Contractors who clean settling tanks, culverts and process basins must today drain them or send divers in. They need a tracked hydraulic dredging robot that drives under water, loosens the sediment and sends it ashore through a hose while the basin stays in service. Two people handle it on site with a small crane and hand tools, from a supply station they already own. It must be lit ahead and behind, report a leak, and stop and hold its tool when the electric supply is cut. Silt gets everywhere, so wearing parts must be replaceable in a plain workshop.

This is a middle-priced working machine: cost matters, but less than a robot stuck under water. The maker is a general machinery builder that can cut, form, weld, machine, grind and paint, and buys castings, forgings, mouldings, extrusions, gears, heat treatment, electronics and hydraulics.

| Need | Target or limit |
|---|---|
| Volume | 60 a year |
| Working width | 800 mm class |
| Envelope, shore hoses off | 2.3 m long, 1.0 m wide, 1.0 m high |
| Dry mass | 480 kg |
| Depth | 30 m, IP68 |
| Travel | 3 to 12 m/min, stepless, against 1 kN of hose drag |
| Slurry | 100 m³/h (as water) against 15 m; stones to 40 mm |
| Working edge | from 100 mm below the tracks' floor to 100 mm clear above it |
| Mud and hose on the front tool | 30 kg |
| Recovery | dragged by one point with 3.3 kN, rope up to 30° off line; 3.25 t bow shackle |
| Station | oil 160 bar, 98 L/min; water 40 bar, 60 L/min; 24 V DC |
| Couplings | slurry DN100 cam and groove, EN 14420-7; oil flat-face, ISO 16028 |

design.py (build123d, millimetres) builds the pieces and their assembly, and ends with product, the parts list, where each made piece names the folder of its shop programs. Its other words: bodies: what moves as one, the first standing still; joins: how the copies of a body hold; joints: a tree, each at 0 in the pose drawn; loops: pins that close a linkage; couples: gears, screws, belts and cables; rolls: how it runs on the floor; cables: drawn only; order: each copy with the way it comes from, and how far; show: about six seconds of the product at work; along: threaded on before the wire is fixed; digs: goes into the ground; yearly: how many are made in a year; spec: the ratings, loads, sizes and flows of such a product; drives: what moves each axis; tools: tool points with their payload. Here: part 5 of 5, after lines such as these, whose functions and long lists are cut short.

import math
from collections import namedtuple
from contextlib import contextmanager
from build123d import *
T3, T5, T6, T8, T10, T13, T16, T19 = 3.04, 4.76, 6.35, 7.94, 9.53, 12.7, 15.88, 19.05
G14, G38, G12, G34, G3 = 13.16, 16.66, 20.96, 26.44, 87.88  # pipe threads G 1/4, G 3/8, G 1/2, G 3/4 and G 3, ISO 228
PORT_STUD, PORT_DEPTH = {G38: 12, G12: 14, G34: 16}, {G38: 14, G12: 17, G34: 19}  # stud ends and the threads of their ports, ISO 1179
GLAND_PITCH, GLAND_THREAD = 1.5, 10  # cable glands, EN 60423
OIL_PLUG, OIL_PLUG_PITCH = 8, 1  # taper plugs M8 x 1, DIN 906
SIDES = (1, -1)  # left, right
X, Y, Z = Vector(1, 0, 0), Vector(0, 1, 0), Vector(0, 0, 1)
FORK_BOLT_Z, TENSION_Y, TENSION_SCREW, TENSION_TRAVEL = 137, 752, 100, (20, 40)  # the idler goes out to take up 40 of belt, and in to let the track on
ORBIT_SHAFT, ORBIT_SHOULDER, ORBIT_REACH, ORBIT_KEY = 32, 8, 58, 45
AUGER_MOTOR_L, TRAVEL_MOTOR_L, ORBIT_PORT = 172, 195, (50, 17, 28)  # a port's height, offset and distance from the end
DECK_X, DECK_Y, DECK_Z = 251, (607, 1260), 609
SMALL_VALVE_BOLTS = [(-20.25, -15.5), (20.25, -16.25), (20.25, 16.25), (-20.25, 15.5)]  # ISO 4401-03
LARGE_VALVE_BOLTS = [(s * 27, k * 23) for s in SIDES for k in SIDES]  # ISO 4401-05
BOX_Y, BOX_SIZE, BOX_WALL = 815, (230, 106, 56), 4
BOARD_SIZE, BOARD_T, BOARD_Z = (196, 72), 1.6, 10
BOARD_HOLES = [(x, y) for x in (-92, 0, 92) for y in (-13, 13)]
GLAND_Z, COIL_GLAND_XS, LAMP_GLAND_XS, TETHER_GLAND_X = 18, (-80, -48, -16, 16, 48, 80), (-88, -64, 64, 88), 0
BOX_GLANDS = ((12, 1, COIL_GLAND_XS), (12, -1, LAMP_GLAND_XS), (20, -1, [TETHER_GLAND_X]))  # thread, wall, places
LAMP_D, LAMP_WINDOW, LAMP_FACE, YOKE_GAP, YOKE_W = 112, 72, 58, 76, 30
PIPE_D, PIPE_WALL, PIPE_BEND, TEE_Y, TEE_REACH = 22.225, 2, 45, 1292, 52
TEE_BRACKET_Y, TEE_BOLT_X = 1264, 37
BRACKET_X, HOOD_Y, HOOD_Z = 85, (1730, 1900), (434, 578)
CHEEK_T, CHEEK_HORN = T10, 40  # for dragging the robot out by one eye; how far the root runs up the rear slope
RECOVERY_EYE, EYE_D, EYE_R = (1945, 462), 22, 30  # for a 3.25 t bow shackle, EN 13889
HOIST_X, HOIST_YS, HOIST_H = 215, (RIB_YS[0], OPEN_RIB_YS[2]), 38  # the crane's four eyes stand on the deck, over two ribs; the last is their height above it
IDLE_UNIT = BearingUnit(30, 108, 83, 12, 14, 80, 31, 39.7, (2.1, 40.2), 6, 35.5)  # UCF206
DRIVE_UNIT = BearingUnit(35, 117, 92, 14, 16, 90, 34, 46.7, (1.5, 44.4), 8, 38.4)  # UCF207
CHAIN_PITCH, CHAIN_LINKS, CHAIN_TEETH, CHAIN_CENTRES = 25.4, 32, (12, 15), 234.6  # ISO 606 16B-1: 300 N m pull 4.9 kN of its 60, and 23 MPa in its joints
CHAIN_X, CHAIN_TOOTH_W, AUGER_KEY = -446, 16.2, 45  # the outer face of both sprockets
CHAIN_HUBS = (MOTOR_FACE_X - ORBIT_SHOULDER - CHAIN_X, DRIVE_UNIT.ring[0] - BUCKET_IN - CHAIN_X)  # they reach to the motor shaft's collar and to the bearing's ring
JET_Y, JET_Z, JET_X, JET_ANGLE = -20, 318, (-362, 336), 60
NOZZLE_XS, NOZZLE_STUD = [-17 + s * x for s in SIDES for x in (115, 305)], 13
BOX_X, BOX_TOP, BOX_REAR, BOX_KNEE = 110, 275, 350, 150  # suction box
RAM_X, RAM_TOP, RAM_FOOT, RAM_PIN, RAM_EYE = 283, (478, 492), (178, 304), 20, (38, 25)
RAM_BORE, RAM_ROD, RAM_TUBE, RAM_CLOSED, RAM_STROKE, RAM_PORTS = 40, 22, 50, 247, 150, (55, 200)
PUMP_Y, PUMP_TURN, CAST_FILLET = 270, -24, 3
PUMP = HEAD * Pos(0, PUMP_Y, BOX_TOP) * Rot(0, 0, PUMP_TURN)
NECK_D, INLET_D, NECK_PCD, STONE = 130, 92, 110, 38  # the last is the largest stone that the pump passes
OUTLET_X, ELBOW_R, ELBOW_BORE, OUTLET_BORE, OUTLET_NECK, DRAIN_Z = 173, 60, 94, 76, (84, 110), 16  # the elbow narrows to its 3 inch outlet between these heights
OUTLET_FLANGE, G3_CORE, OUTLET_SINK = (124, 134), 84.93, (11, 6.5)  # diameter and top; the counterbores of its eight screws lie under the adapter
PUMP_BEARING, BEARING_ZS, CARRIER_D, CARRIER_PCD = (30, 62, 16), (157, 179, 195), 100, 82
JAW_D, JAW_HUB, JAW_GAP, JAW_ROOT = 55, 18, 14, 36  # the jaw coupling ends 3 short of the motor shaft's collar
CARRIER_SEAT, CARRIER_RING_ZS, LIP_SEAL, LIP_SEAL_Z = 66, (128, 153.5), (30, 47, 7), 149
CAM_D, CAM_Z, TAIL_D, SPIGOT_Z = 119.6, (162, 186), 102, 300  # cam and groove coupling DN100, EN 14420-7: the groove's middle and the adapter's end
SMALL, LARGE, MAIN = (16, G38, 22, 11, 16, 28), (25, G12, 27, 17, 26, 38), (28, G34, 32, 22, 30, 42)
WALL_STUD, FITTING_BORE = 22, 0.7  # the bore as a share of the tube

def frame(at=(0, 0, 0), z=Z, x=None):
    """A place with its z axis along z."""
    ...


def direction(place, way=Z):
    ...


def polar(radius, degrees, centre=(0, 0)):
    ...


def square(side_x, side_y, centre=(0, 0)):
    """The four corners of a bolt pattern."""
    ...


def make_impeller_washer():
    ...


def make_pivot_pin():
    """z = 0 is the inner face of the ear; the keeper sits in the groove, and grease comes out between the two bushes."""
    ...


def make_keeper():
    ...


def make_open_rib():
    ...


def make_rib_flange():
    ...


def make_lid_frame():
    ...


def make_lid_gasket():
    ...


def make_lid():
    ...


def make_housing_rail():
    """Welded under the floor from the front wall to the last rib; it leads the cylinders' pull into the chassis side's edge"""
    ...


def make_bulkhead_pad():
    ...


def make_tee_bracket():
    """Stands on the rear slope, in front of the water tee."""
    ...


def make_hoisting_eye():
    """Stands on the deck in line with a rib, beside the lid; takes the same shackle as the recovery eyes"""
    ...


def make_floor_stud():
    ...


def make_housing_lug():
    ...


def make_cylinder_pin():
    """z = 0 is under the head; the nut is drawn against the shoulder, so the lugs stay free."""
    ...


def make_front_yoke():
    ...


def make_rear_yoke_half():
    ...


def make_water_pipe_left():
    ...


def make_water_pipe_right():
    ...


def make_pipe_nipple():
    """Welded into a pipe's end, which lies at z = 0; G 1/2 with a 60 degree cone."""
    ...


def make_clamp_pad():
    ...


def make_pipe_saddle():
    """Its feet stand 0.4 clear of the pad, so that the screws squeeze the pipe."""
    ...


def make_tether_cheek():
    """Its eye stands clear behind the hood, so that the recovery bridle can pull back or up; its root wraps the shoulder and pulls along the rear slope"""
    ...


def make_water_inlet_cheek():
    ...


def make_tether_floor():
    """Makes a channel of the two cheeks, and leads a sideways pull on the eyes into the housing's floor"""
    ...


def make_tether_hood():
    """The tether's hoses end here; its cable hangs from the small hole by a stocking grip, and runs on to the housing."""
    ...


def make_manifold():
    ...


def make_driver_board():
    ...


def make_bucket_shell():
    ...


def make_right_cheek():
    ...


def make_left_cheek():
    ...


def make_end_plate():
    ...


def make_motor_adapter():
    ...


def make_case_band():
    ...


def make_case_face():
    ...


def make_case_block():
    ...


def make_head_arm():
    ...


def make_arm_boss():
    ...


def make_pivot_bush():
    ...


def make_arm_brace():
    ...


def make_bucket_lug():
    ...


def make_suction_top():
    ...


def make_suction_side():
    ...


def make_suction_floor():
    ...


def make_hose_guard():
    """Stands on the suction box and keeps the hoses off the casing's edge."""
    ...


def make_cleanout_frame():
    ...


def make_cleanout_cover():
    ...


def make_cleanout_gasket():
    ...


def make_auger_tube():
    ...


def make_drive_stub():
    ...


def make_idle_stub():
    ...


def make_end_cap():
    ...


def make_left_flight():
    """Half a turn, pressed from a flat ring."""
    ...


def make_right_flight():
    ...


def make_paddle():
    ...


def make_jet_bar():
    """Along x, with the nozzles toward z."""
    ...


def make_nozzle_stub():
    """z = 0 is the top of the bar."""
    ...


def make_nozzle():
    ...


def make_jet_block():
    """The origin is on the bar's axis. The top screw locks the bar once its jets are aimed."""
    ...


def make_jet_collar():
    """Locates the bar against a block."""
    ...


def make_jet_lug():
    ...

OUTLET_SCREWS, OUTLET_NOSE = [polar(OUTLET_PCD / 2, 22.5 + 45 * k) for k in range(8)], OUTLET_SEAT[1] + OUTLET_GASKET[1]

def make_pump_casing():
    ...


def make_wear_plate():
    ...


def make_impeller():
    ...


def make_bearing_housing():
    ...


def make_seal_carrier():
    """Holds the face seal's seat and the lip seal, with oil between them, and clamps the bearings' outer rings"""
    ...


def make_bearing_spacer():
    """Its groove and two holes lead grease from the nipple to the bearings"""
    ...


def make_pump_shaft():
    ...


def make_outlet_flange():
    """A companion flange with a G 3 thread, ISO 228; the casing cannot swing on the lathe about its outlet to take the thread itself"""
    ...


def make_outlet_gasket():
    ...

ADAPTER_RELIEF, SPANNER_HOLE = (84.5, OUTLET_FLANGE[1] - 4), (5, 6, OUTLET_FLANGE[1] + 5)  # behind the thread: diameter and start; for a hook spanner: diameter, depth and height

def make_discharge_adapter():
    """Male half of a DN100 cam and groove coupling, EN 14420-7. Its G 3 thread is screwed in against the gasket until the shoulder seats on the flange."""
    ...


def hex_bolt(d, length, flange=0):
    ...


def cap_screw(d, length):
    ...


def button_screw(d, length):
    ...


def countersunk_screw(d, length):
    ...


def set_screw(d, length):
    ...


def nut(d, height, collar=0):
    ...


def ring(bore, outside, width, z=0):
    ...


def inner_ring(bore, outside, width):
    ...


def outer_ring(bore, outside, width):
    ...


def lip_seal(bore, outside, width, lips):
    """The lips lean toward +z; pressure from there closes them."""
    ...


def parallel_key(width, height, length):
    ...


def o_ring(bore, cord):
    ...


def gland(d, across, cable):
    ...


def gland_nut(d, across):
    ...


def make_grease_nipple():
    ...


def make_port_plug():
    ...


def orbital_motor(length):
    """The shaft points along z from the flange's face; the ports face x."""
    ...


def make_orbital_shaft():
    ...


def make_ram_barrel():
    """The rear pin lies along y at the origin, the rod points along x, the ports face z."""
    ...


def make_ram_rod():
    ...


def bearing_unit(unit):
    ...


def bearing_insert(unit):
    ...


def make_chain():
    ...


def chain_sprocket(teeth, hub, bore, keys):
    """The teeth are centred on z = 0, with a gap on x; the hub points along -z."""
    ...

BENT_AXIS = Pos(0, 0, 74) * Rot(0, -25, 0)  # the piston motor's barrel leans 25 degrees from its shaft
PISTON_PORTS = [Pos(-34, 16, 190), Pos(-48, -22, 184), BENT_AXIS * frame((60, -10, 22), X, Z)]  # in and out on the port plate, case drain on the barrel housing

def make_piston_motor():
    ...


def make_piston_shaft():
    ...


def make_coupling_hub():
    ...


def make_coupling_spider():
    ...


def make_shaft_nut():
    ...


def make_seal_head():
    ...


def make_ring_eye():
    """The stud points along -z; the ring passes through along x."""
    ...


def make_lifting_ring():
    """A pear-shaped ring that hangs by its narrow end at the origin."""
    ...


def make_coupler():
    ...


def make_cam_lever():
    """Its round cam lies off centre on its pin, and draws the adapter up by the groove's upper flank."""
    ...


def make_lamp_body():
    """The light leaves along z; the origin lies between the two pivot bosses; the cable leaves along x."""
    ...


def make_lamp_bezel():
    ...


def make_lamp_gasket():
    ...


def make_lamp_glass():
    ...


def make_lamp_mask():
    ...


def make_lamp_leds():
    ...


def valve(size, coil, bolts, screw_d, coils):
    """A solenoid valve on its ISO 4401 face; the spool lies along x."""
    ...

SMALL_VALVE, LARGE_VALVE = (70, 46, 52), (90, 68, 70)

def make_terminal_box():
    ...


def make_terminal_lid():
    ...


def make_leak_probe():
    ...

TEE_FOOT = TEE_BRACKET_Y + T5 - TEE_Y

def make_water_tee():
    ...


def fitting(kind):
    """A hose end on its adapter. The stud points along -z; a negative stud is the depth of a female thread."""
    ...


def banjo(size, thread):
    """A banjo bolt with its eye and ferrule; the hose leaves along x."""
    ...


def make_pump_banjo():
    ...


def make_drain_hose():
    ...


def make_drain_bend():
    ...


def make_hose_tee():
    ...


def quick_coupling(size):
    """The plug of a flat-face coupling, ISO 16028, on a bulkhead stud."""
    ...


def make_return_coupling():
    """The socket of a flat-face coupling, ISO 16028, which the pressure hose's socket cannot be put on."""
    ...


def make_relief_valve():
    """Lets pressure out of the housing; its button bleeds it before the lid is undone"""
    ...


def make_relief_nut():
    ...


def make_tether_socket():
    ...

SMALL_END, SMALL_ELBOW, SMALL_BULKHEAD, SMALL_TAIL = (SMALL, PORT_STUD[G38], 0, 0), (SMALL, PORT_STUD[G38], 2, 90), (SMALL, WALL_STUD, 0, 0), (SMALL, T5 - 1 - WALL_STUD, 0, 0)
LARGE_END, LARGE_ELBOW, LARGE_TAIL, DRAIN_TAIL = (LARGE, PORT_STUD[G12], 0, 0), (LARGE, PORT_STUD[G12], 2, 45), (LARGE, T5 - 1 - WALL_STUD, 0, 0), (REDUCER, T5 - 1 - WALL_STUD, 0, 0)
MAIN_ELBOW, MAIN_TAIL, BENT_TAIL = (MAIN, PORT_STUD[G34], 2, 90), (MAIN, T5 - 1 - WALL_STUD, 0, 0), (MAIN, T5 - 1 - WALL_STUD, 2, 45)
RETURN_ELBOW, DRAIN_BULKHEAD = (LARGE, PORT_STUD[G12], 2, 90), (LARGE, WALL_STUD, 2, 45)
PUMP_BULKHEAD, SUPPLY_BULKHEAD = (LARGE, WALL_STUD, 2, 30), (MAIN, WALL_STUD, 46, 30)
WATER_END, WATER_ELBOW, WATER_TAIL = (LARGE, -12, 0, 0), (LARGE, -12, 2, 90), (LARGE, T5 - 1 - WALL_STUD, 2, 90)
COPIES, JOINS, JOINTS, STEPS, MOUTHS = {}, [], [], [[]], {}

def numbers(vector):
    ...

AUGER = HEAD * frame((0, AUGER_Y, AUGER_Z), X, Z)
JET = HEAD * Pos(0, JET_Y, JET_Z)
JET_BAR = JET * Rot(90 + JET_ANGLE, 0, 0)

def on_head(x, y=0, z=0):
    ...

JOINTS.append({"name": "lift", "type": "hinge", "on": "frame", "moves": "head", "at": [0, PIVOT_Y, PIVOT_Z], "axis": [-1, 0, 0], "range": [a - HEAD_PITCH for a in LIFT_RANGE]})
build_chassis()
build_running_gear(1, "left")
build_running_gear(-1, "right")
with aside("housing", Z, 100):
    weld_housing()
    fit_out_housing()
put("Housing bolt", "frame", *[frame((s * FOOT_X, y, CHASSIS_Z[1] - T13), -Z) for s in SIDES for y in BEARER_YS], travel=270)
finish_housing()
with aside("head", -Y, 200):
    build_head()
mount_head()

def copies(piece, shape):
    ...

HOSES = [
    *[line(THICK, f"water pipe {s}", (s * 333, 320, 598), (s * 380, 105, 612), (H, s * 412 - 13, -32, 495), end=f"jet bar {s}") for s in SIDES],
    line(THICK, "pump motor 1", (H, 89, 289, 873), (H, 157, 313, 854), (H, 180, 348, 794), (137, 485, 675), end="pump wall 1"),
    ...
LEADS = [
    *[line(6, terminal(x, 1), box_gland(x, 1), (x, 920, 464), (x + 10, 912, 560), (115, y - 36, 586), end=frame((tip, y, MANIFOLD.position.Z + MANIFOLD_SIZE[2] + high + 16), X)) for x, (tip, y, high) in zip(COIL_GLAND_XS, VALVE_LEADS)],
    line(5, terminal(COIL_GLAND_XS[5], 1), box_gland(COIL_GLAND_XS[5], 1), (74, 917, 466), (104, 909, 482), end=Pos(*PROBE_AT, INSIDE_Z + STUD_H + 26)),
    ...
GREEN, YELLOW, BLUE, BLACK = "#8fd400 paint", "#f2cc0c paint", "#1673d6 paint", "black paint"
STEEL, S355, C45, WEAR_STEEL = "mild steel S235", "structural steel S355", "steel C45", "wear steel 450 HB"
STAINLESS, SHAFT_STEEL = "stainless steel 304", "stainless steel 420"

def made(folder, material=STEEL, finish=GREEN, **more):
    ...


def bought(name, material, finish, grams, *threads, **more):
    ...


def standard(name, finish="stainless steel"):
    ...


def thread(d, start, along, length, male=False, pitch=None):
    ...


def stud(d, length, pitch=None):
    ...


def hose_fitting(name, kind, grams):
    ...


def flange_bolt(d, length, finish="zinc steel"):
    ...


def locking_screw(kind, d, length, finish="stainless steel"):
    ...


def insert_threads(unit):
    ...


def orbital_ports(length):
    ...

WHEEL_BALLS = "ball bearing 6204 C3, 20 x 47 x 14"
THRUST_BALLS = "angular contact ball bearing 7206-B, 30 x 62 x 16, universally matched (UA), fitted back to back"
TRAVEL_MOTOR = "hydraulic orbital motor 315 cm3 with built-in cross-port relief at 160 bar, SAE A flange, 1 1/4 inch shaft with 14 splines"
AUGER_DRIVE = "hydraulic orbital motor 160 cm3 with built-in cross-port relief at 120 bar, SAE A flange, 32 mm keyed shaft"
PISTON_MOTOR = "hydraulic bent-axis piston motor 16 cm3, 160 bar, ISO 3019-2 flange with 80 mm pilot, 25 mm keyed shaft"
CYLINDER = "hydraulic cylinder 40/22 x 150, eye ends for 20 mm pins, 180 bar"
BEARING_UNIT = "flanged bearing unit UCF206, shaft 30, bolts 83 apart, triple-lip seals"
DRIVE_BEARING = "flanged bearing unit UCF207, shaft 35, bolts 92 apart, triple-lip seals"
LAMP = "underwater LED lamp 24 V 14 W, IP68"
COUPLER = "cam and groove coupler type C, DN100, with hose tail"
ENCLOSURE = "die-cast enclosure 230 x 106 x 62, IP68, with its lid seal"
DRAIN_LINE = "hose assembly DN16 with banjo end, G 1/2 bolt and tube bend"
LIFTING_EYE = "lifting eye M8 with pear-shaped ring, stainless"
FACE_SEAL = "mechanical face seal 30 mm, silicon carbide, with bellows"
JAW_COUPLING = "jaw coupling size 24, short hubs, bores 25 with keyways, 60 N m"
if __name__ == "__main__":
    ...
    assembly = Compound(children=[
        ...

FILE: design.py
        *copies("Open rib", make_open_rib()),  # Open rib
        *copies("Rib flange", make_rib_flange()),  # Rib flange
        *copies("Water pipe left", make_water_pipe_left()),  # Water pipe left
        *copies("Water pipe right", make_water_pipe_right()),  # Water pipe right
        *copies("Housing rail", make_housing_rail()),  # Housing rail
        *copies("Floor stud", make_floor_stud()),  # Floor stud
        *copies("Lid frame", make_lid_frame()),  # Lid frame
        *copies("Housing lug", make_housing_lug()),  # Housing lug
        *copies("Front yoke", make_front_yoke()),  # Front yoke
        *copies("Rear yoke half", make_rear_yoke_half()),  # Rear yoke half
        *copies("Clamp pad", make_clamp_pad()),  # Clamp pad
        *copies("Bulkhead pad", make_bulkhead_pad()),  # Bulkhead pad
        *copies("Tee bracket", make_tee_bracket()),  # Tee bracket
        *copies("Hoisting eye", make_hoisting_eye()),  # Hoisting eye
        *copies("Tether cheek", make_tether_cheek()),  # Tether cheek
        *copies("Water inlet cheek", make_water_inlet_cheek()),  # Water inlet cheek
        *copies("Tether hood", make_tether_hood()),  # Tether hood
        *copies("Tether floor", make_tether_floor()),  # Tether floor
        *copies("Pipe nipple", make_pipe_nipple()),  # Pipe nipple
        *copies("Pipe saddle", make_pipe_saddle()),  # Pipe saddle
        *copies("Lid", make_lid()),  # Lid
        *copies("Lid gasket", make_lid_gasket()),  # Lid gasket
        *copies("Manifold", make_manifold()),  # Manifold
        *copies("Driver board", make_driver_board()),  # Driver board
        *copies("Lid screw", button_screw(8, 20)),  # Lid screw
        *copies("Housing bolt", hex_bolt(12, 25, flange=26)),  # Housing bolt
        *copies("Manifold screw", cap_screw(6, 85)),  # Manifold screw
        *copies("Valve screw", cap_screw(5, 60)),  # Valve screw
        *copies("Pump valve screw", cap_screw(6, 80)),  # Pump valve screw
        *copies("Board screw", button_screw(3, 8)),  # Board screw
        *copies("Terminal lid screw", cap_screw(5, 16)),  # Terminal lid screw
        *copies("Box screw", cap_screw(6, 16)),  # Box screw
        *copies("Lamp screw", button_screw(6, 12)),  # Lamp screw
        *copies("Saddle screw", cap_screw(6, 25)),  # Saddle screw
        *copies("Tee screw", hex_bolt(8, 16)),  # Tee screw
        *copies("Reversing valve", valve(SMALL_VALVE, 44, SMALL_VALVE_BOLTS, 5, SIDES)),  # Reversing valve
        *copies("Lift valve", valve(SMALL_VALVE, 44, SMALL_VALVE_BOLTS, 5, SIDES)),  # Lift valve
        *copies("Pump valve", valve(LARGE_VALVE, 60, LARGE_VALVE_BOLTS, 6, [1])),  # Pump valve
        *copies("Terminal box", make_terminal_box()),  # Terminal box
        *copies("Terminal lid", make_terminal_lid()),  # Terminal lid
        *copies("Cable gland", gland(12, 15, 6)),  # Cable gland
        *copies("Tether gland", gland(20, 24, 12)),  # Tether gland
        *copies("Gland nut", gland_nut(12, 15)),  # Gland nut
        *copies("Tether nut", gland_nut(20, 24)),  # Tether nut
        *copies("Leak probe", make_leak_probe()),  # Leak probe
        *copies("Relief valve", make_relief_valve()),  # Relief valve
        *copies("Relief nut", make_relief_nut()),  # Relief nut
        *copies("Tether socket", make_tether_socket()),  # Tether socket
        *copies("Lamp body", make_lamp_body()),  # Lamp body
        *copies("Lamp LEDs", make_lamp_leds()),  # Lamp LEDs
        *copies("Lamp mask", make_lamp_mask()),  # Lamp mask
        *copies("Lamp gasket", make_lamp_gasket()),  # Lamp gasket
        *copies("Lamp glass", make_lamp_glass()),  # Lamp glass
        *copies("Lamp bezel", make_lamp_bezel()),  # Lamp bezel
        *copies("Water tee", make_water_tee()),  # Water tee
        *copies("Port plug", make_port_plug()),  # Port plug
        *copies("Port end", fitting(SMALL_END)),  # Port end
        *copies("Port elbow", fitting(SMALL_ELBOW)),  # Port elbow
        *copies("Bulkhead end", fitting(SMALL_BULKHEAD)),  # Bulkhead end
        *copies("Bulkhead tail", fitting(SMALL_TAIL)),  # Bulkhead tail

        *copies("Large port end", fitting(LARGE_END)),  # Large port end
        *copies("Supply elbow", fitting(MAIN_ELBOW)),  # Supply elbow
        *copies("Pump elbow", fitting(LARGE_ELBOW)),  # Pump elbow
        *copies("Return elbow", fitting(RETURN_ELBOW)),  # Return elbow
        *copies("Pump bulkhead", fitting(PUMP_BULKHEAD)),  # Pump bulkhead
        *copies("Drain bulkhead", fitting(DRAIN_BULKHEAD)),  # Drain bulkhead
        *copies("Supply bulkhead", fitting(SUPPLY_BULKHEAD)),  # Supply bulkhead
        *copies("Large tail", fitting(LARGE_TAIL)),  # Large tail
        *copies("Supply tail", fitting(MAIN_TAIL)),  # Supply tail
        *copies("Drain tail", fitting(DRAIN_TAIL)),  # Drain tail
        *copies("Bent tail", fitting(BENT_TAIL)),  # Bent tail
        *copies("Water hose end", fitting(WATER_END)),  # Water hose end
        *copies("Water hose elbow", fitting(WATER_ELBOW)),  # Water hose elbow
        *copies("Water tail", fitting(WATER_TAIL)),  # Water tail
        *copies("Oil coupling", quick_coupling(MAIN)),  # Oil coupling
        *copies("Return coupling", make_return_coupling()),  # Return coupling
        *copies("Water coupling", quick_coupling(LARGE)),  # Water coupling
        *copies("Drain coupling", quick_coupling(SMALL)),  # Drain coupling
        *copies("Cylinder banjo", banjo(SMALL, G14)),  # Cylinder banjo
        *copies("Pump banjo", make_pump_banjo()),  # Pump banjo
        *copies("Hose tee", make_hose_tee()),  # Hose tee
        *copies("Drain hose", make_drain_hose()),  # Drain hose
        *copies("Drain bend", make_drain_bend()),  # Drain bend
        *copies("Bucket shell", make_bucket_shell()),  # Bucket shell
        *copies("Left cheek", make_left_cheek()),  # Left cheek
        *copies("End plate", make_end_plate()),  # End plate
        *copies("Suction side", make_suction_side()),  # Suction side
        *copies("Suction floor", make_suction_floor()),  # Suction floor
        *copies("Suction top", make_suction_top()),  # Suction top
        *copies("Cleanout frame", make_cleanout_frame()),  # Cleanout frame
        *copies("Cleanout cover", make_cleanout_cover()),  # Cleanout cover
        *copies("Head arm", make_head_arm()),  # Head arm
        *copies("Arm boss", make_arm_boss()),  # Arm boss
        *copies("Arm brace", make_arm_brace()),  # Arm brace
        *copies("Hose guard", make_hose_guard()),  # Hose guard
        *copies("Bucket lug", make_bucket_lug()),  # Bucket lug
        *copies("Jet lug", make_jet_lug()),  # Jet lug
        *copies("Case block", make_case_block()),  # Case block
        *copies("Case band", make_case_band()),  # Case band
        *copies("Case face", make_case_face()),  # Case face
        *copies("Motor adapter", make_motor_adapter()),  # Motor adapter
        *copies("End cap", make_end_cap()),  # End cap
        *copies("Jet block", make_jet_block()),  # Jet block
        *copies("Jet collar", make_jet_collar()),  # Jet collar
        *copies("Right cheek", make_right_cheek()),  # Right cheek
        *copies("Auger tube", make_auger_tube()),  # Auger tube
        *copies("Idle stub", make_idle_stub()),  # Idle stub
        *copies("Drive stub", make_drive_stub()),  # Drive stub
        *copies("Left flight", make_left_flight()),  # Left flight
        *copies("Right flight", make_right_flight()),  # Right flight
        *copies("Jet bar", make_jet_bar()),  # Jet bar
        *copies("Paddle", make_paddle()),  # Paddle
        *copies("Nozzle stub", make_nozzle_stub()),  # Nozzle stub
        *copies("Nozzle", make_nozzle()),  # Nozzle
        *copies("Cleanout gasket", make_cleanout_gasket()),  # Cleanout gasket
        *copies("Pivot bush", make_pivot_bush()),  # Pivot bush
        *copies("Pivot pin", make_pivot_pin()),  # Pivot pin
        *copies("Keeper", make_keeper()),  # Keeper
        *copies("Grease nipple", make_grease_nipple()),  # Grease nipple
        *copies("Cylinder pin", make_cylinder_pin()),  # Cylinder pin
        *copies("Cylinder barrel", make_ram_barrel()),  # Cylinder barrel
        *copies("Cylinder rod", make_ram_rod()),  # Cylinder rod
        *copies("Pin washer", ring(13, 24, 2.5)),  # Pin washer
        *copies("Pin nut", nut(12, 10.8, 3.6)),  # Pin nut
        *copies("Keeper screw", hex_bolt(6, 12)),  # Keeper screw
        *copies("Auger bearing housing", bearing_unit(IDLE_UNIT)),  # Auger bearing housing
        *copies("Auger bearing ring", bearing_insert(IDLE_UNIT)),  # Auger bearing ring
        *copies("Bearing set screw", set_screw(6, 6)),  # Bearing set screw
        *copies("Drive bearing housing", bearing_unit(DRIVE_UNIT)),  # Drive bearing housing
        *copies("Drive bearing ring", bearing_insert(DRIVE_UNIT)),  # Drive bearing ring
        *copies("Drive set screw", set_screw(8, 8)),  # Drive set screw
        *copies("Bearing bolt", hex_bolt(12, 25)),  # Bearing bolt
        *copies("Through washer", ring(10.5, 20, 2)),  # Through washer
        *copies("Through bolt", hex_bolt(10, 35)),  # Through bolt
        *copies("Bearing nut", nut(10, 8.4)),  # Bearing nut
        *copies("End plate screw", button_screw(8, 16)),  # End plate screw
        *copies("End cap bolt", hex_bolt(12, 35)),  # End cap bolt
        *copies("Adapter bolt", hex_bolt(10, 25, flange=21)),  # Adapter bolt
        *copies("Auger motor", orbital_motor(AUGER_MOTOR_L)),  # Auger motor
        *copies("Auger motor shaft", make_orbital_shaft()),  # Auger motor shaft
        *copies("Motor sprocket", chain_sprocket(CHAIN_TEETH[0], CHAIN_HUBS[0], ORBIT_SHAFT, 1)),  # Motor sprocket
        *copies("Auger sprocket", chain_sprocket(CHAIN_TEETH[1], CHAIN_HUBS[1], DRIVE_UNIT.bore, 2)),  # Auger sprocket
        *copies("Chain", make_chain()),  # Chain
        *copies("Auger key", parallel_key(10, 8, AUGER_KEY)),  # Auger key
        *copies("Sprocket end bolt", hex_bolt(8, 30)),  # Sprocket end bolt
        *copies("Pump key", parallel_key(8, 7, 20)),  # Pump key
        *copies("Case screw", button_screw(6, 16)),  # Case screw
        *copies("Jet bolt", button_screw(8, 35)),  # Jet bolt
        *copies("Jet lock screw", button_screw(8, 12)),  # Jet lock screw
        *copies("Cleanout screw", hex_bolt(8, 16)),  # Cleanout screw
        *copies("Pump casing", make_pump_casing()),  # Pump casing
        *copies("Bearing housing", make_bearing_housing()),  # Bearing housing
        *copies("Impeller", make_impeller()),  # Impeller
        *copies("Wear plate", make_wear_plate()),  # Wear plate
        *copies("Pump shaft", make_pump_shaft()),  # Pump shaft
        *copies("Seal carrier", make_seal_carrier()),  # Seal carrier
        *copies("Bearing spacer", make_bearing_spacer()),  # Bearing spacer
        *copies("Impeller washer", make_impeller_washer()),  # Impeller washer
        *copies("Discharge adapter", make_discharge_adapter()),  # Discharge adapter
        *copies("Outlet flange", make_outlet_flange()),  # Outlet flange
        *copies("Outlet gasket", make_outlet_gasket()),  # Outlet gasket
        *copies("Radial bearing inner", inner_ring(*PUMP_BEARING)),  # Radial bearing inner
        *copies("Radial bearing outer", outer_ring(*PUMP_BEARING)),  # Radial bearing outer
        *copies("Thrust bearing inner", inner_ring(*PUMP_BEARING)),  # Thrust bearing inner
        *copies("Thrust bearing outer", outer_ring(*PUMP_BEARING)),  # Thrust bearing outer
        *copies("Shaft nut", make_shaft_nut()),  # Shaft nut
        *copies("Coupling hub", make_coupling_hub()),  # Coupling hub
        *copies("Coupling screw", set_screw(6, 10)),  # Coupling screw
        *copies("Coupling spider", make_coupling_spider()),  # Coupling spider
        *copies("Face seal seat", ring(32, 48.08, 8)),  # Face seal seat
        *copies("Face seal head", make_seal_head()),  # Face seal head
        *copies("Pump lip seal", lip_seal(*LIP_SEAL, 2)),  # Pump lip seal
        *copies("Cover O-ring", o_ring(140.6, 3)),  # Cover O-ring
        *copies("Motor O-ring", o_ring(80, 2.5)),  # Motor O-ring
        *copies("Carrier O-ring", o_ring(60.7, 3)),  # Carrier O-ring
        *copies("Nose O-ring", o_ring(56.7, 3)),  # Nose O-ring
        *copies("Pump motor", make_piston_motor()),  # Pump motor
        *copies("Pump motor shaft", make_piston_shaft()),  # Pump motor shaft
        *copies("Wear plate screw", countersunk_screw(6, 16)),  # Wear plate screw
        *copies("Carrier screw", countersunk_screw(6, 20)),  # Carrier screw
        *copies("Cover bolt", hex_bolt(8, 20)),  # Cover bolt
        *copies("Pump motor screw", cap_screw(8, 30)),  # Pump motor screw
        *copies("Pump bolt", cap_screw(8, 20)),  # Pump bolt
        *copies("Adapter screw", cap_screw(6, 16)),  # Adapter screw
        *copies("Ring eye", make_ring_eye()),  # Ring eye
        *copies("Lifting ring", make_lifting_ring()),  # Lifting ring
        *copies("Coupler", make_coupler()),  # Coupler
        *copies("Cam lever", make_cam_lever()),  # Cam lever
        *copies("Coupler gasket", ring(94, CAM_D, 7)),  # Coupler gasket
    ])

WHEELS = [(f"{side} {wheel}", side, n) for n, side in enumerate(("left", "right"), 1) for wheel in ("idler", *[f"roller {k}" for k in range(1, 6)])]
BODIES = {"frame": []}
for name, places in COPIES.items():
    for count, (body, _) in enumerate(places, 1):
        BODIES.setdefault(body, []).append(f"{name}-{count}")

product = {
    "name": "Tracked hydraulic dredging robot",
    "yearly": 60,
    "pieces": {
        "Crossmember": made("crossmember", S355),
        "Chassis side": made("chassis_side"),
        "Chassis front": made("chassis_front"),
        "Pivot ear": made("pivot_ear"),
        "Bearer": made("bearer"),
        "Track beam left": made("track_beam_left", finish=BLACK),
        "Track beam right": made("track_beam_right", finish=BLACK),
        "Motor plate": made("motor_plate", finish=BLACK),
        "Outer plate": made("outer_plate", finish=BLACK),
        "Outer boss": made("outer_boss", finish=BLACK),
        "Nut bar": made("nut_bar", finish=BLACK),
        "Tension plate": made("tension_plate", finish=BLACK, threads=[thread(16, (0, 0, FORK_BOLT_Z), Y, T19)]),
        "Roller ear": made("roller_ear", finish=BLACK),
        "Fork arm": made("fork_arm", S355, BLACK),
        "Fork bridge": made("fork_bridge", finish=BLACK),
        "Fork rail": made("fork_rail"),
        "Fork washer": made("fork_washer", finish="zinc steel"),
        "Bearing cap": made("bearing_cap", finish=BLACK),
        "Idler hub": made("idler_hub", finish=BLACK),
        "Idler disc": made("idler_disc", finish=BLACK),
        "Roller": made("roller", C45, BLACK),
        "Roller axle": made("roller_axle", SHAFT_STEEL, "stainless steel"),
        "Idler axle": made("idler_axle", SHAFT_STEEL, "stainless steel"),
        "Sprocket hub": made("sprocket_hub", C45, BLACK),
        "Sprocket stub": made("sprocket_stub", SHAFT_STEEL, "stainless steel"),
        "Track sprocket": made("track_sprocket", WEAR_STEEL, BLACK),
        "Shaft washer": made("shaft_washer", STAINLESS, "stainless steel"),
        "Wheel bearing inner": bought(WHEEL_BALLS, "bearing steel 100Cr6", "bright steel", 35),
        "Wheel bearing outer": bought(WHEEL_BALLS, "bearing steel 100Cr6", "bright steel", 71),
        "Wheel seal": bought("rotary shaft seal 20 x 47 x 10, triple-lip mud type, grease-packed, nbr with stainless spring", "rubber NBR", "black rubber", 22),
        "Wheel circlip": bought("circlip DIN472 47 x 1.75, for bores", "spring steel", "blackened steel", 6, flexible=True),
        "Stub seal": bought("rotary shaft seal 28 x 47 x 10, triple-lip mud type, grease-packed, nbr with stainless spring", "rubber NBR", "black rubber", 20),
        "Cap O-ring": {"bought": "ORING 43x2"},
        "Cap screw": locking_screw("countersunk screw ISO10642", 5, 12),
        "Oil plug": bought("taper screw plug DIN906 M8x1, hexagon socket, with thread sealant", "stainless steel", "stainless steel", 2, stud(OIL_PLUG, 8, OIL_PLUG_PITCH)),
        "Track": bought("rubber track belt 220 x 60 x 43, with steel cords and cores", "rubber NR", "#202022 rubber", 24000),
        "Travel motor": bought(TRAVEL_MOTOR, "cast iron", BLACK, 10600, *orbital_ports(TRAVEL_MOTOR_L)),
        "Travel motor shaft": bought(TRAVEL_MOTOR, "steel", "steel", 830, thread(8, (0, 0, ORBIT_REACH), -Z, 20)),
        "Tension screw": standard(f"ISO4017 M16x{TENSION_SCREW}"),
        "Tension nut": standard("ISO4032 M16"),
        "Axle bolt": flange_bolt(10, 25),
        "Fork bolt": flange_bolt(10, 25),
        "Roller bolt": flange_bolt(10, 20),
        "Outer plate bolt": flange_bolt(10, 30),
        "Motor bolt": locking_screw("socket head screw ISO4762", 12, 30, "blackened steel"),
        "Sprocket bolt": locking_screw("socket head screw ISO4762", 10, 25),
        "Stub bolt": locking_screw("socket head screw ISO4762", 10, 35),
        "Shaft bolt": locking_screw("hexagon bolt ISO4017", 8, 20),
        "Housing floor": made("housing_floor", S355),
        "Housing side left": made("housing_side_left", S355),
        "Housing side right": made("housing_side_right", S355),
        "Housing front": made("housing_front", S355),
        "Housing rear": made("housing_rear", S355),
        "Deck": made("deck", S355),
        "Housing rib": made("housing_rib", S355),
        "Open rib": made("open_rib", S355),
        "Rib flange": made("rib_flange", S355),
        "Water pipe left": made("water_pipe_left", S355),
        "Water pipe right": made("water_pipe_right", S355),
        "Housing rail": made("housing_rail"),
        "Floor stud": made("floor_stud"),
        "Lid frame": made("lid_frame"),
        "Housing lug": made("housing_lug"),
        "Front yoke": made("front_yoke"),
        "Rear yoke half": made("rear_yoke_half"),
        "Clamp pad": made("clamp_pad"),
        "Bulkhead pad": made("bulkhead_pad"),
        "Tee bracket": made("tee_bracket"),
        "Hoisting eye": made("hoisting_eye"),
        "Tether cheek": made("tether_cheek"),
        "Water inlet cheek": made("water_inlet_cheek"),
        "Tether hood": made("tether_hood"),
        "Tether floor": made("tether_floor"),
        "Pipe nipple": made("pipe_nipple"),
        "Pipe saddle": made("pipe_saddle"),
        "Lid": made("lid", S355, "#c4ecc4 paint"),
        "Lid gasket": made("lid_gasket", "rubber NBR", "black rubber"),
        "Manifold": made("manifold", "aluminium 6061-T6", "anodised aluminium"),
        "Driver board": made("driver_board", "FR4", "green"),
        "Lid screw": standard("ISO7380 M8x20"),
        "Housing bolt": flange_bolt(12, 25),
        "Manifold screw": standard("ISO4762 M6x85"),
        "Valve screw": standard("ISO4762 M5x60"),
        "Pump valve screw": standard("ISO4762 M6x80"),
        "Board screw": standard("ISO7380 M3x8"),
        "Terminal lid screw": standard("ISO4762 M5x16"),
        "Box screw": standard("ISO4762 M6x16"),
        "Lamp screw": standard("ISO7380 M6x12"),
        "Saddle screw": standard("ISO4762 M6x25"),
        "Tee screw": standard("ISO4017 M8x16"),
        "Reversing valve": bought("proportional solenoid valve 4/3, ISO 4401-03, pressure-compensated, closed centre, two coils 24 V 30 W, built-in current-regulating amplifier with PWM set-point inputs", "cast iron", "dark grey paint", 2000),
        "Lift valve": bought("seated solenoid valve 4/3, ISO 4401-03, leak-free, with a 1.1 mm orifice in each work port for 6 L/min, two coils 24 V 30 W", "steel", "dark grey paint", 2100),
        "Pump valve": bought("proportional solenoid valve 4/2, ISO 4401-05, pressure-compensated, 75 L/min, motor spool, one coil 24 V 36 W, built-in current-regulating amplifier with PWM set-point input", "cast iron", "dark grey paint", 3900),
        "Terminal box": bought(ENCLOSURE, "aluminium A380", "grey paint", 800, *[thread(3, (*p, BOARD_Z), -Z, 7) for p in BOARD_HOLES], *[thread(5, (*p, BOX_SIZE[2]), -Z, 12) for p in square(BOX_SIZE[0] - 16, BOX_SIZE[1] - 16)],
                               *[thread(d, (x, s * BOX_SIZE[1] / 2, GLAND_Z), Y * -s, BOX_WALL, pitch=GLAND_PITCH) for d, s, xs in BOX_GLANDS for x in xs]),
        "Terminal lid": bought(ENCLOSURE, "aluminium A380", "grey paint", 330),
        "Cable gland": bought("cable gland M12x1.5, nickel-plated brass, IP68", "brass", "nickel", 15, stud(12, GLAND_THREAD, GLAND_PITCH)),
        "Tether gland": bought("cable gland M20x1.5, nickel-plated brass, IP68", "brass", "nickel", 40, stud(20, GLAND_THREAD, GLAND_PITCH)),
        "Gland nut": bought("lock nut M12x1.5 for cable glands", "brass", "nickel", 2, thread(12, (0, 0, 0), Z, 3, pitch=GLAND_PITCH)),
        "Tether nut": bought("lock nut M20x1.5 for cable glands", "stainless steel", "stainless steel", 4, thread(20, (0, 0, 0), Z, 3, pitch=GLAND_PITCH)),
        "Leak probe": bought("float switch for oil and water, reed contact 24 V, on an arm with M6 stud", "acetal (POM)", "black plastic", 35, stud(6, 10)),
        "Relief valve": bought("relief valve for underwater housings, G 3/4, opens outward at 0.3 bar, 100 L/min at 1 bar, with bleed button and bonded seal", "stainless steel", "stainless steel", 270, stud(G34, 16)),
        "Relief nut": bought("bulkhead lock nut G 3/4", "stainless steel", "stainless steel", 36, thread(G34, (0, 0, 0), Z, 8)),
        "Tether socket": bought("underwater bulkhead connector, 14 poles, 24 V 12 A, M20x1.5", "stainless steel", "stainless steel", 130, stud(20, 16, GLAND_PITCH)),
        "Lamp body": bought(LAMP, "stainless steel", "stainless steel", 750, *[thread(6, X * s * YOKE_GAP / 2, X * -s, 12) for s in SIDES]),
        "Lamp LEDs": bought(LAMP, "acrylic", "chrome", 30),
        "Lamp mask": bought(LAMP, "PC", "black plastic", 20),
        "Lamp gasket": bought(LAMP, "rubber NBR", "black rubber", 2),
        "Lamp glass": bought(LAMP, "glass", "clear", 85),
        "Lamp bezel": bought(LAMP, "stainless steel", "stainless steel", 340),
        "Water tee": bought("compression tee 7/8 inch, G 1/2 branch, with two M8 mounting bosses", "steel", GREEN, 480, thread(G12, (0, 36, 0), -Y, 13, True), *[thread(8, (s * TEE_BOLT_X, TEE_FOOT, 0), Y, 13.5) for s in SIDES]),
        "Port plug": bought("screw plug G 1/2 with seal", "zinc steel", "bright zinc steel", 65, stud(G12, PORT_STUD[G12])),
        "Port end": hose_fitting("hose end DN10, straight, on a G 3/8 adapter", SMALL_END, 130),
        "Port elbow": hose_fitting("hose end DN10, 90 degrees, on a G 3/8 adapter", SMALL_ELBOW, 145),
        "Bulkhead end": hose_fitting("hose end DN10 on a G 3/8 bulkhead adapter with bonded seal", SMALL_BULKHEAD, 150),
        "Bulkhead tail": hose_fitting("hose end DN10, G 3/8 swivel with lock nut", SMALL_TAIL, 100),
        "Large port end": hose_fitting("hose end DN16, straight, on a G 1/2 adapter", LARGE_END, 260),
        "Supply elbow": hose_fitting("hose end DN19, 90 degrees, on a G 3/4 adapter", MAIN_ELBOW, 420),
        "Pump elbow": hose_fitting("hose end DN16, 45 degrees, on a G 1/2 adapter", LARGE_ELBOW, 300),
        "Return elbow": hose_fitting("hose end DN16, 90 degrees, on a G 1/2 adapter", RETURN_ELBOW, 300),
        "Pump bulkhead": hose_fitting("hose end DN16, 30 degrees, on a G 1/2 bulkhead adapter with bonded seal", PUMP_BULKHEAD, 310),
        "Drain bulkhead": hose_fitting("hose end DN16, 45 degrees, on a G 1/2 bulkhead adapter with bonded seal", DRAIN_BULKHEAD, 310),
        "Supply bulkhead": hose_fitting("hose end DN19, 30 degrees, long, on a G 3/4 bulkhead adapter with bonded seal", SUPPLY_BULKHEAD, 490),
        "Large tail": hose_fitting("hose end DN16, G 1/2 swivel with lock nut", LARGE_TAIL, 210),
        "Supply tail": hose_fitting("hose end DN19, G 3/4 swivel with lock nut", MAIN_TAIL, 300),
        "Drain tail": hose_fitting("hose end DN10, G 1/2 swivel with lock nut", DRAIN_TAIL, 140),
        "Bent tail": hose_fitting("hose end DN19, 45 degrees, G 3/4 swivel with lock nut", BENT_TAIL, 340),
        "Water hose end": hose_fitting("hose end DN16, G 1/2 swivel", WATER_END, 210),
        "Water hose elbow": hose_fitting("hose end DN16, 90 degrees, G 1/2 swivel", WATER_ELBOW, 260),
        "Water tail": hose_fitting("hose end DN16, 90 degrees, G 1/2 swivel with lock nut", WATER_TAIL, 260),
        "Oil coupling": bought("flat-face quick coupling plug ISO 16028, G 3/4 bulkhead", "zinc steel", "bright zinc steel", 330, stud(G34, WALL_STUD)),
        "Return coupling": bought("flat-face quick coupling socket ISO 16028, G 3/4 bulkhead", "zinc steel", "bright zinc steel", 620, stud(G34, WALL_STUD)),
        "Water coupling": bought("keyed flat-face quick coupling plug, stainless, G 1/2 bulkhead", "stainless steel", "stainless steel", 240, stud(G12, WALL_STUD)),
        "Drain coupling": bought("flat-face quick coupling plug ISO 16028, G 3/8 bulkhead", "zinc steel", "bright zinc steel", 160, stud(G38, WALL_STUD)),
        "Cylinder banjo": bought("banjo hose end DN10 with G 1/4 bolt", "zinc steel", "bright zinc steel", 150, stud(G14, 10)),
        "Pump banjo": bought(DRAIN_LINE, "zinc steel", "bright zinc steel", 330, stud(G12, 10)),
        "Hose tee": bought("hose tee DN10 with three swivel ends, 60 degrees on the branch", "zinc steel", "bright zinc steel", 380),
        "Drain hose": bought(DRAIN_LINE, "rubber NBR", "black rubber", 40),
        "Drain bend": bought(DRAIN_LINE, "zinc steel", "bright zinc steel", 380),
        "Bucket shell": made("bucket_shell", S355),
        "Left cheek": made("left_cheek"),
        "End plate": made("end_plate"),
        "Suction side": made("suction_side"),
        "Suction floor": made("suction_floor"),
        "Suction top": made("suction_top"),
        "Cleanout frame": made("cleanout_frame"),
        "Cleanout cover": made("cleanout_cover"),
        "Head arm": made("head_arm"),
        "Arm boss": made("arm_boss"),
        "Arm brace": made("arm_brace"),
        "Hose guard": made("hose_guard"),
        "Bucket lug": made("bucket_lug"),
        "Jet lug": made("jet_lug"),
        "Case block": made("case_block"),
        "Case band": made("case_band"),
        "Case face": made("case_face"),
        "Motor adapter": made("motor_adapter"),
        "End cap": made("end_cap"),
        "Jet block": made("jet_block"),
        "Jet collar": made("jet_collar", STAINLESS, "stainless steel"),
        "Right cheek": made("right_cheek", S355),
        "Auger tube": made("auger_tube", S355),
        "Idle stub": made("idle_stub", S355),
        "Drive stub": made("drive_stub", S355),
        "Left flight": made("left_flight", S355),
        "Right flight": made("right_flight", S355),
        "Jet bar": made("jet_bar", S355),
        "Paddle": made("paddle", WEAR_STEEL),
        "Nozzle stub": made("nozzle_stub", threads=[thread(10, (0, 0, 22), -Z, 15.5)]),
        "Nozzle": made("nozzle", "brass C360", threads=[stud(10, NOZZLE_STUD)]),
        "Cleanout gasket": made("cleanout_gasket", "rubber NBR", "black rubber"),
        "Pivot bush": made("pivot_bush", "phosphor bronze", "bronze"),
        "Pivot pin": made("pivot_pin", SHAFT_STEEL, "stainless steel"),
        "Keeper": made("keeper"),
        "Grease nipple": bought("grease nipple DIN 71412 A, M6, stainless", "stainless steel", "stainless steel", 3, stud(6, 5.5)),
        "Cylinder pin": made("cylinder_pin", SHAFT_STEEL),
        "Cylinder barrel": bought(CYLINDER, "steel", BLUE, 1900, *[thread(G14, (x, 0, 34), -Z, 12) for x in RAM_PORTS]),
        "Cylinder rod": bought(CYLINDER, "steel, hard chromed", GREEN, 900),
        "Pin washer": standard("ISO7089 M12", GREEN),
        "Pin nut": standard("ISO7040 M12", GREEN),
        "Keeper screw": locking_screw("hexagon bolt ISO4017", 6, 12),
        "Auger bearing housing": bought(BEARING_UNIT, "cast iron", GREEN, 960),
        "Auger bearing ring": bought(BEARING_UNIT, "bearing steel 100Cr6", "blackened steel", 140, *insert_threads(IDLE_UNIT)),
        "Bearing set screw": standard("ISO4026 M6x6"),
        "Drive bearing housing": bought(DRIVE_BEARING, "cast iron", GREEN, 1300),
        "Drive bearing ring": bought(DRIVE_BEARING, "bearing steel 100Cr6", "blackened steel", 240, *insert_threads(DRIVE_UNIT)),
        "Drive set screw": standard("ISO4026 M8x8"),
        "Bearing bolt": locking_screw("hexagon bolt ISO4017", 12, 25, GREEN),
        "Through washer": standard("ISO7089 M10", GREEN),
        "Through bolt": locking_screw("hexagon bolt ISO4017", 10, 35, GREEN),
        "Bearing nut": standard("ISO4032 M10", GREEN),
        "End plate screw": locking_screw("button head screw ISO7380", 8, 16, GREEN),
        "End cap bolt": locking_screw("hexagon bolt ISO4017", 12, 35, GREEN),
        "Adapter bolt": flange_bolt(10, 25),
        "Auger motor": bought(AUGER_DRIVE, "cast iron", BLUE, 8900, *orbital_ports(AUGER_MOTOR_L)),
        "Auger motor shaft": bought(AUGER_DRIVE, "steel", "steel", 830, thread(8, (0, 0, ORBIT_REACH), -Z, 20)),
        "Motor sprocket": bought("sprocket 16B-1, 12 hardened teeth, long hub, bore 32, keyway 10", C45, "zinc steel", 1250),
        "Auger sprocket": bought("sprocket 16B-1, 15 hardened teeth, long hub, bore 35, two keyways 10", C45, "zinc steel", 1680),
        "Chain": bought("roller chain 16B-1, simplex, 32 pitches with connecting link, joints greased and sealed by O-rings, zinc-flake coated", "steel", "grey steel", 2250),
        "Auger key": bought(f"parallel key DIN6885 A 10 x 8 x {AUGER_KEY}, steel C45", C45, "steel", 27),
        "Sprocket end bolt": locking_screw("hexagon bolt ISO4017", 8, 30),
        "Pump key": bought("parallel key DIN6885 A 8 x 7 x 20, steel C45", C45, "steel", 8),
        "Case screw": locking_screw("button head screw ISO7380", 6, 16),
        "Jet bolt": locking_screw("button head screw ISO7380", 8, 35),
        "Jet lock screw": locking_screw("button head screw ISO7380", 8, 12),
        "Cleanout screw": locking_screw("hexagon bolt ISO4017", 8, 16),
        "Pump casing": made("pump_casing", "ductile iron", YELLOW),
        "Bearing housing": made("bearing_housing", "cast iron", YELLOW),
        "Impeller": made("impeller", "alloy steel 42CrMo4", "blackened steel"),
        "Wear plate": made("wear_plate", WEAR_STEEL, "steel"),
        "Pump shaft": made("pump_shaft", SHAFT_STEEL, "stainless steel"),
        "Seal carrier": made("seal_carrier", STAINLESS, "stainless steel"),
        "Bearing spacer": made("bearing_spacer", STEEL, "steel"),
        "Impeller washer": made("impeller_washer", STAINLESS, "stainless steel"),
        "Discharge adapter": made("discharge_adapter", "aluminium 6061-T6", "grey aluminium", threads=[thread(G3, Z * OUTLET_NOSE, Z, ADAPTER_RELIEF[1] - OUTLET_NOSE, True)]),
        "Outlet flange": made("outlet_flange", finish="zinc steel", threads=[thread(G3, Z * OUTLET_NOSE, Z, OUTLET_FLANGE[1] - OUTLET_NOSE)]),
        "Outlet gasket": made("outlet_gasket", "rubber NBR", "black rubber"),
        "Radial bearing inner": bought("ball bearing 6206-RS, 30 x 62 x 16", "bearing steel 100Cr6", "bright steel", 70),

        "Radial bearing outer": bought("ball bearing 6206-RS, 30 x 62 x 16", "bearing steel 100Cr6", "bright steel", 130),
        "Thrust bearing inner": bought(THRUST_BALLS, "bearing steel 100Cr6", "bright steel", 70),
        "Thrust bearing outer": bought(THRUST_BALLS, "bearing steel 100Cr6", "bright steel", 130),
        "Shaft nut": bought("self-locking slotted nut KM6, M30x1.5", "steel", "steel", 43, thread(30, (0, 0, 0), Z, 7, pitch=1.5)),
        "Coupling hub": bought(JAW_COUPLING, "aluminium", "bright aluminium", 105, thread(6, (-JAW_D / 2, 0, JAW_HUB / 2), X, 15)),
        "Coupling screw": standard("ISO4026 M6x10"),
        "Coupling spider": bought(JAW_COUPLING, "TPU", "red plastic", 12),
        "Face seal seat": bought(FACE_SEAL, "silicon carbide", "dark grey", 25),
        "Face seal head": bought(FACE_SEAL, "silicon carbide, stainless steel", "stainless steel", 60),
        "Pump lip seal": bought("rotary shaft seal 30 x 47 x 7, fkm with stainless spring", "rubber FKM", "black rubber", 12),
        "Cover O-ring": {"bought": "ORING 141x3"},
        "Motor O-ring": {"bought": "ORING 80x2.5"},
        "Carrier O-ring": {"bought": "ORING 61x3"},
        "Nose O-ring": {"bought": "ORING 57x3"},
        "Pump motor": bought(PISTON_MOTOR, "cast iron", "#3c3f42 paint", 5600, *[thread(G12, at.position, -direction(at), PORT_DEPTH[G12]) for at in (*PISTON_PORTS, BENT_AXIS * frame((0, -50, 80), -Y))]),
        "Pump motor shaft": bought(PISTON_MOTOR, "steel", "steel", 550),
        "Wear plate screw": locking_screw("countersunk screw ISO10642", 6, 16),
        "Carrier screw": locking_screw("countersunk screw ISO10642", 6, 20),
        "Cover bolt": locking_screw("hexagon bolt ISO4017", 8, 20),
        "Pump motor screw": locking_screw("socket head screw ISO4762", 8, 30),
        "Pump bolt": locking_screw("socket head screw ISO4762", 8, 20),
        "Adapter screw": locking_screw("socket head screw ISO4762", 6, 16),
        "Ring eye": bought(LIFTING_EYE, "stainless steel", "stainless steel", 25, stud(8, 10)),
        "Lifting ring": bought(LIFTING_EYE, "stainless steel", "stainless steel", 62),
        "Coupler": bought(COUPLER, "aluminium", "bright aluminium", 1300),
        "Cam lever": bought(COUPLER, "brass", "brass", 120),
        "Coupler gasket": bought(COUPLER, "rubber NBR", "black rubber", 35),
    },
    "bodies": BODIES,
    "joins": JOINS,
    "joints": JOINTS,
    "loops": [{"between": [f"{side} rod", "head"], "at": numbers(on_head(s * RAM_X, *RAM_FOOT).position), "axis": [1, 0, 0]} for s, side in zip(SIDES, ("left", "right"))],
    "couples": [
        {"follows": "auger motor", "drive": "auger", "between": ["Motor sprocket-1", "Auger sprocket-1"], "belt": "Chain-1"},
        *[{"follows": body, "drive": f"{side} track", "between": [next(c for c in BODIES[body] if c.startswith(("Idler disc", "Roller-"))), f"Track sprocket-{2 * n}"], "belt": f"Track-{n}"} for body, side, n in WHEELS],
    ],
    "rolls": {"along": [0, -1, 0], "wheels": [["left track", "Track sprocket-1"], ["right track", "Track sprocket-3"]]},
    "drives": [
        *[{"joint": f"{side} track", "by": [f"Travel motor-{n}", f"Travel motor shaft-{n}"], "rated": 560, "peak": 680, "speed": 114} for n, side in enumerate(("left", "right"), 1)],
        {"joint": "lift", "by": ["Cylinder barrel-1", "Cylinder rod-1"], "rated": 4500, "peak": 5500, "speed": 9},  # both cylinders together, piped in parallel; one is named
        {"joint": "auger", "by": ["Auger motor-1", "Auger motor shaft-1"], "rated": 300, "peak": 325, "speed": 720},  # its relief valve limits the torque in a jam
        {"joint": "impeller", "by": ["Pump motor-1", "Pump motor shaft-1"], "rated": 32, "peak": 38, "speed": 18000},  # 16 cm3 at 132 and 160 bar, 95 % efficient; at 100 m3/h the impeller takes 24 N m in water and 31 in sludge of density 1.3
    ],
    "tools": [{"on": "Bucket shell-1", "at": numbers(AUGER.position), "payload_kg": 30}],
    # Oil: 160 bar, up to 98 L/min from the 30 kW shore station, by the pressure plug, return socket and drain plug. The valves meter it: pump 50, auger 26, lift 6, each track 7, so 96 with all at full speed.
    #   Tether, fittings and valve take about 28 bar. Shut, the lift valve holds the head, and the track valves brake the motors. The relief valve keeps the housing within 1 bar over the water outside.
    # Water: 40 bar, 60 L/min from the shore, by its coupling, the tee and both pipes to the jet bar.
    # Supply: 27 V at the shore cabinet, 22 to 27 V at the end of the tether; the stop button there cuts both rails, and the valves close by their springs.
    # Coil rail: 7 A; tether socket, J1, fuse F1, a lead to each valve. Nine MOSFETs follow the command cores on J2: two switch the lift valve's coils,
    #   and seven pulse the set-point inputs of the proportional valves, whose own amplifiers hold the coil current whatever the rail's voltage and the coil's warmth.
    # Lamp rail: 2.4 A; tether socket, J1, fuse F2, a two-core lead to each lamp.
    # Leak probe: a two-core lead to J12; its transistor reports oil or water on a core of the tether cable, and the station stops.
    "cables": HOSES + LEADS,
    "order": STEPS[0],
    "digs": ["Bucket shell-1", "Left cheek-1", "Right cheek-1"],
    "show": [
        {"move": {"lift": 16}, "seconds": 1.2},
        {"light": True, "seconds": 0.3},
        {"move": {"roll": 400, "auger": 360}, "seconds": 1.5},
        {"move": {"lift": -2.5, "auger": 720, "impeller": 1440}, "seconds": 1.2},
        {"move": {"roll": 700, "auger": 1800, "impeller": 5760}, "seconds": 2.2, "steady": True},
    ],
    "spec": {
        "grams": 480000, "volts": 24, "ip": 68,
        # 30 m of water on the lid, the pump's suction, depth and shut-off head on its seal, shut-off head in its casing, and the oil's working pressure
        "loads": [*[{"in": copy, "bar": bar} for copy, bar in (("Lid-1", 3), ("Cleanout cover-1", 1), ("Seal carrier-1", 5.5), ("Pump casing-1", 2.5), ("Manifold-1", 160))],
                  # the dead robot dragged by one eye, with the rope 30 degrees off line; the slurry hose's drag
                  {"on": "Tether cheek-1", "newtons": 3300, "way": [*polar(1, 120), 0], "at": [-BRACKET_X - CHEEK_T / 2, *RECOVERY_EYE]},
                  {"on": "Discharge adapter-1", "newtons": 1000, "way": [0, 1, 0], "at": numbers((PUMP * Pos(OUTLET_X, 0, CAM_Z[1])).position)},
                  # 600 kg, the robot with mud on its tool and steel to spare, hung from one eye
                  {"on": "Hoisting eye-1", "newtons": 5900, "way": [0, 0, 1], "at": [HOIST_X, HOIST_YS[0] + T10 / 2, DECK_Z + T6 + HOIST_H]}],
        "flows": [
            {"of": "water", "bar": 2.5, "in": numbers(on_head(0, PUMP_Y, BOX_TOP - 40).position), "out": numbers((PUMP * Pos(OUTLET_X, 0, SPIGOT_Z - 10)).position), "bore": STONE},
            {"of": "water", "bar": 40, "in": numbers((JET * Pos(JET_X[0] - 15, 0, 0)).position), "out": numbers((JET_BAR * Pos(NOZZLE_XS[0], 0, PIPE_D / 2 + 38)).position), "bore": 2},
        ],
    },
}
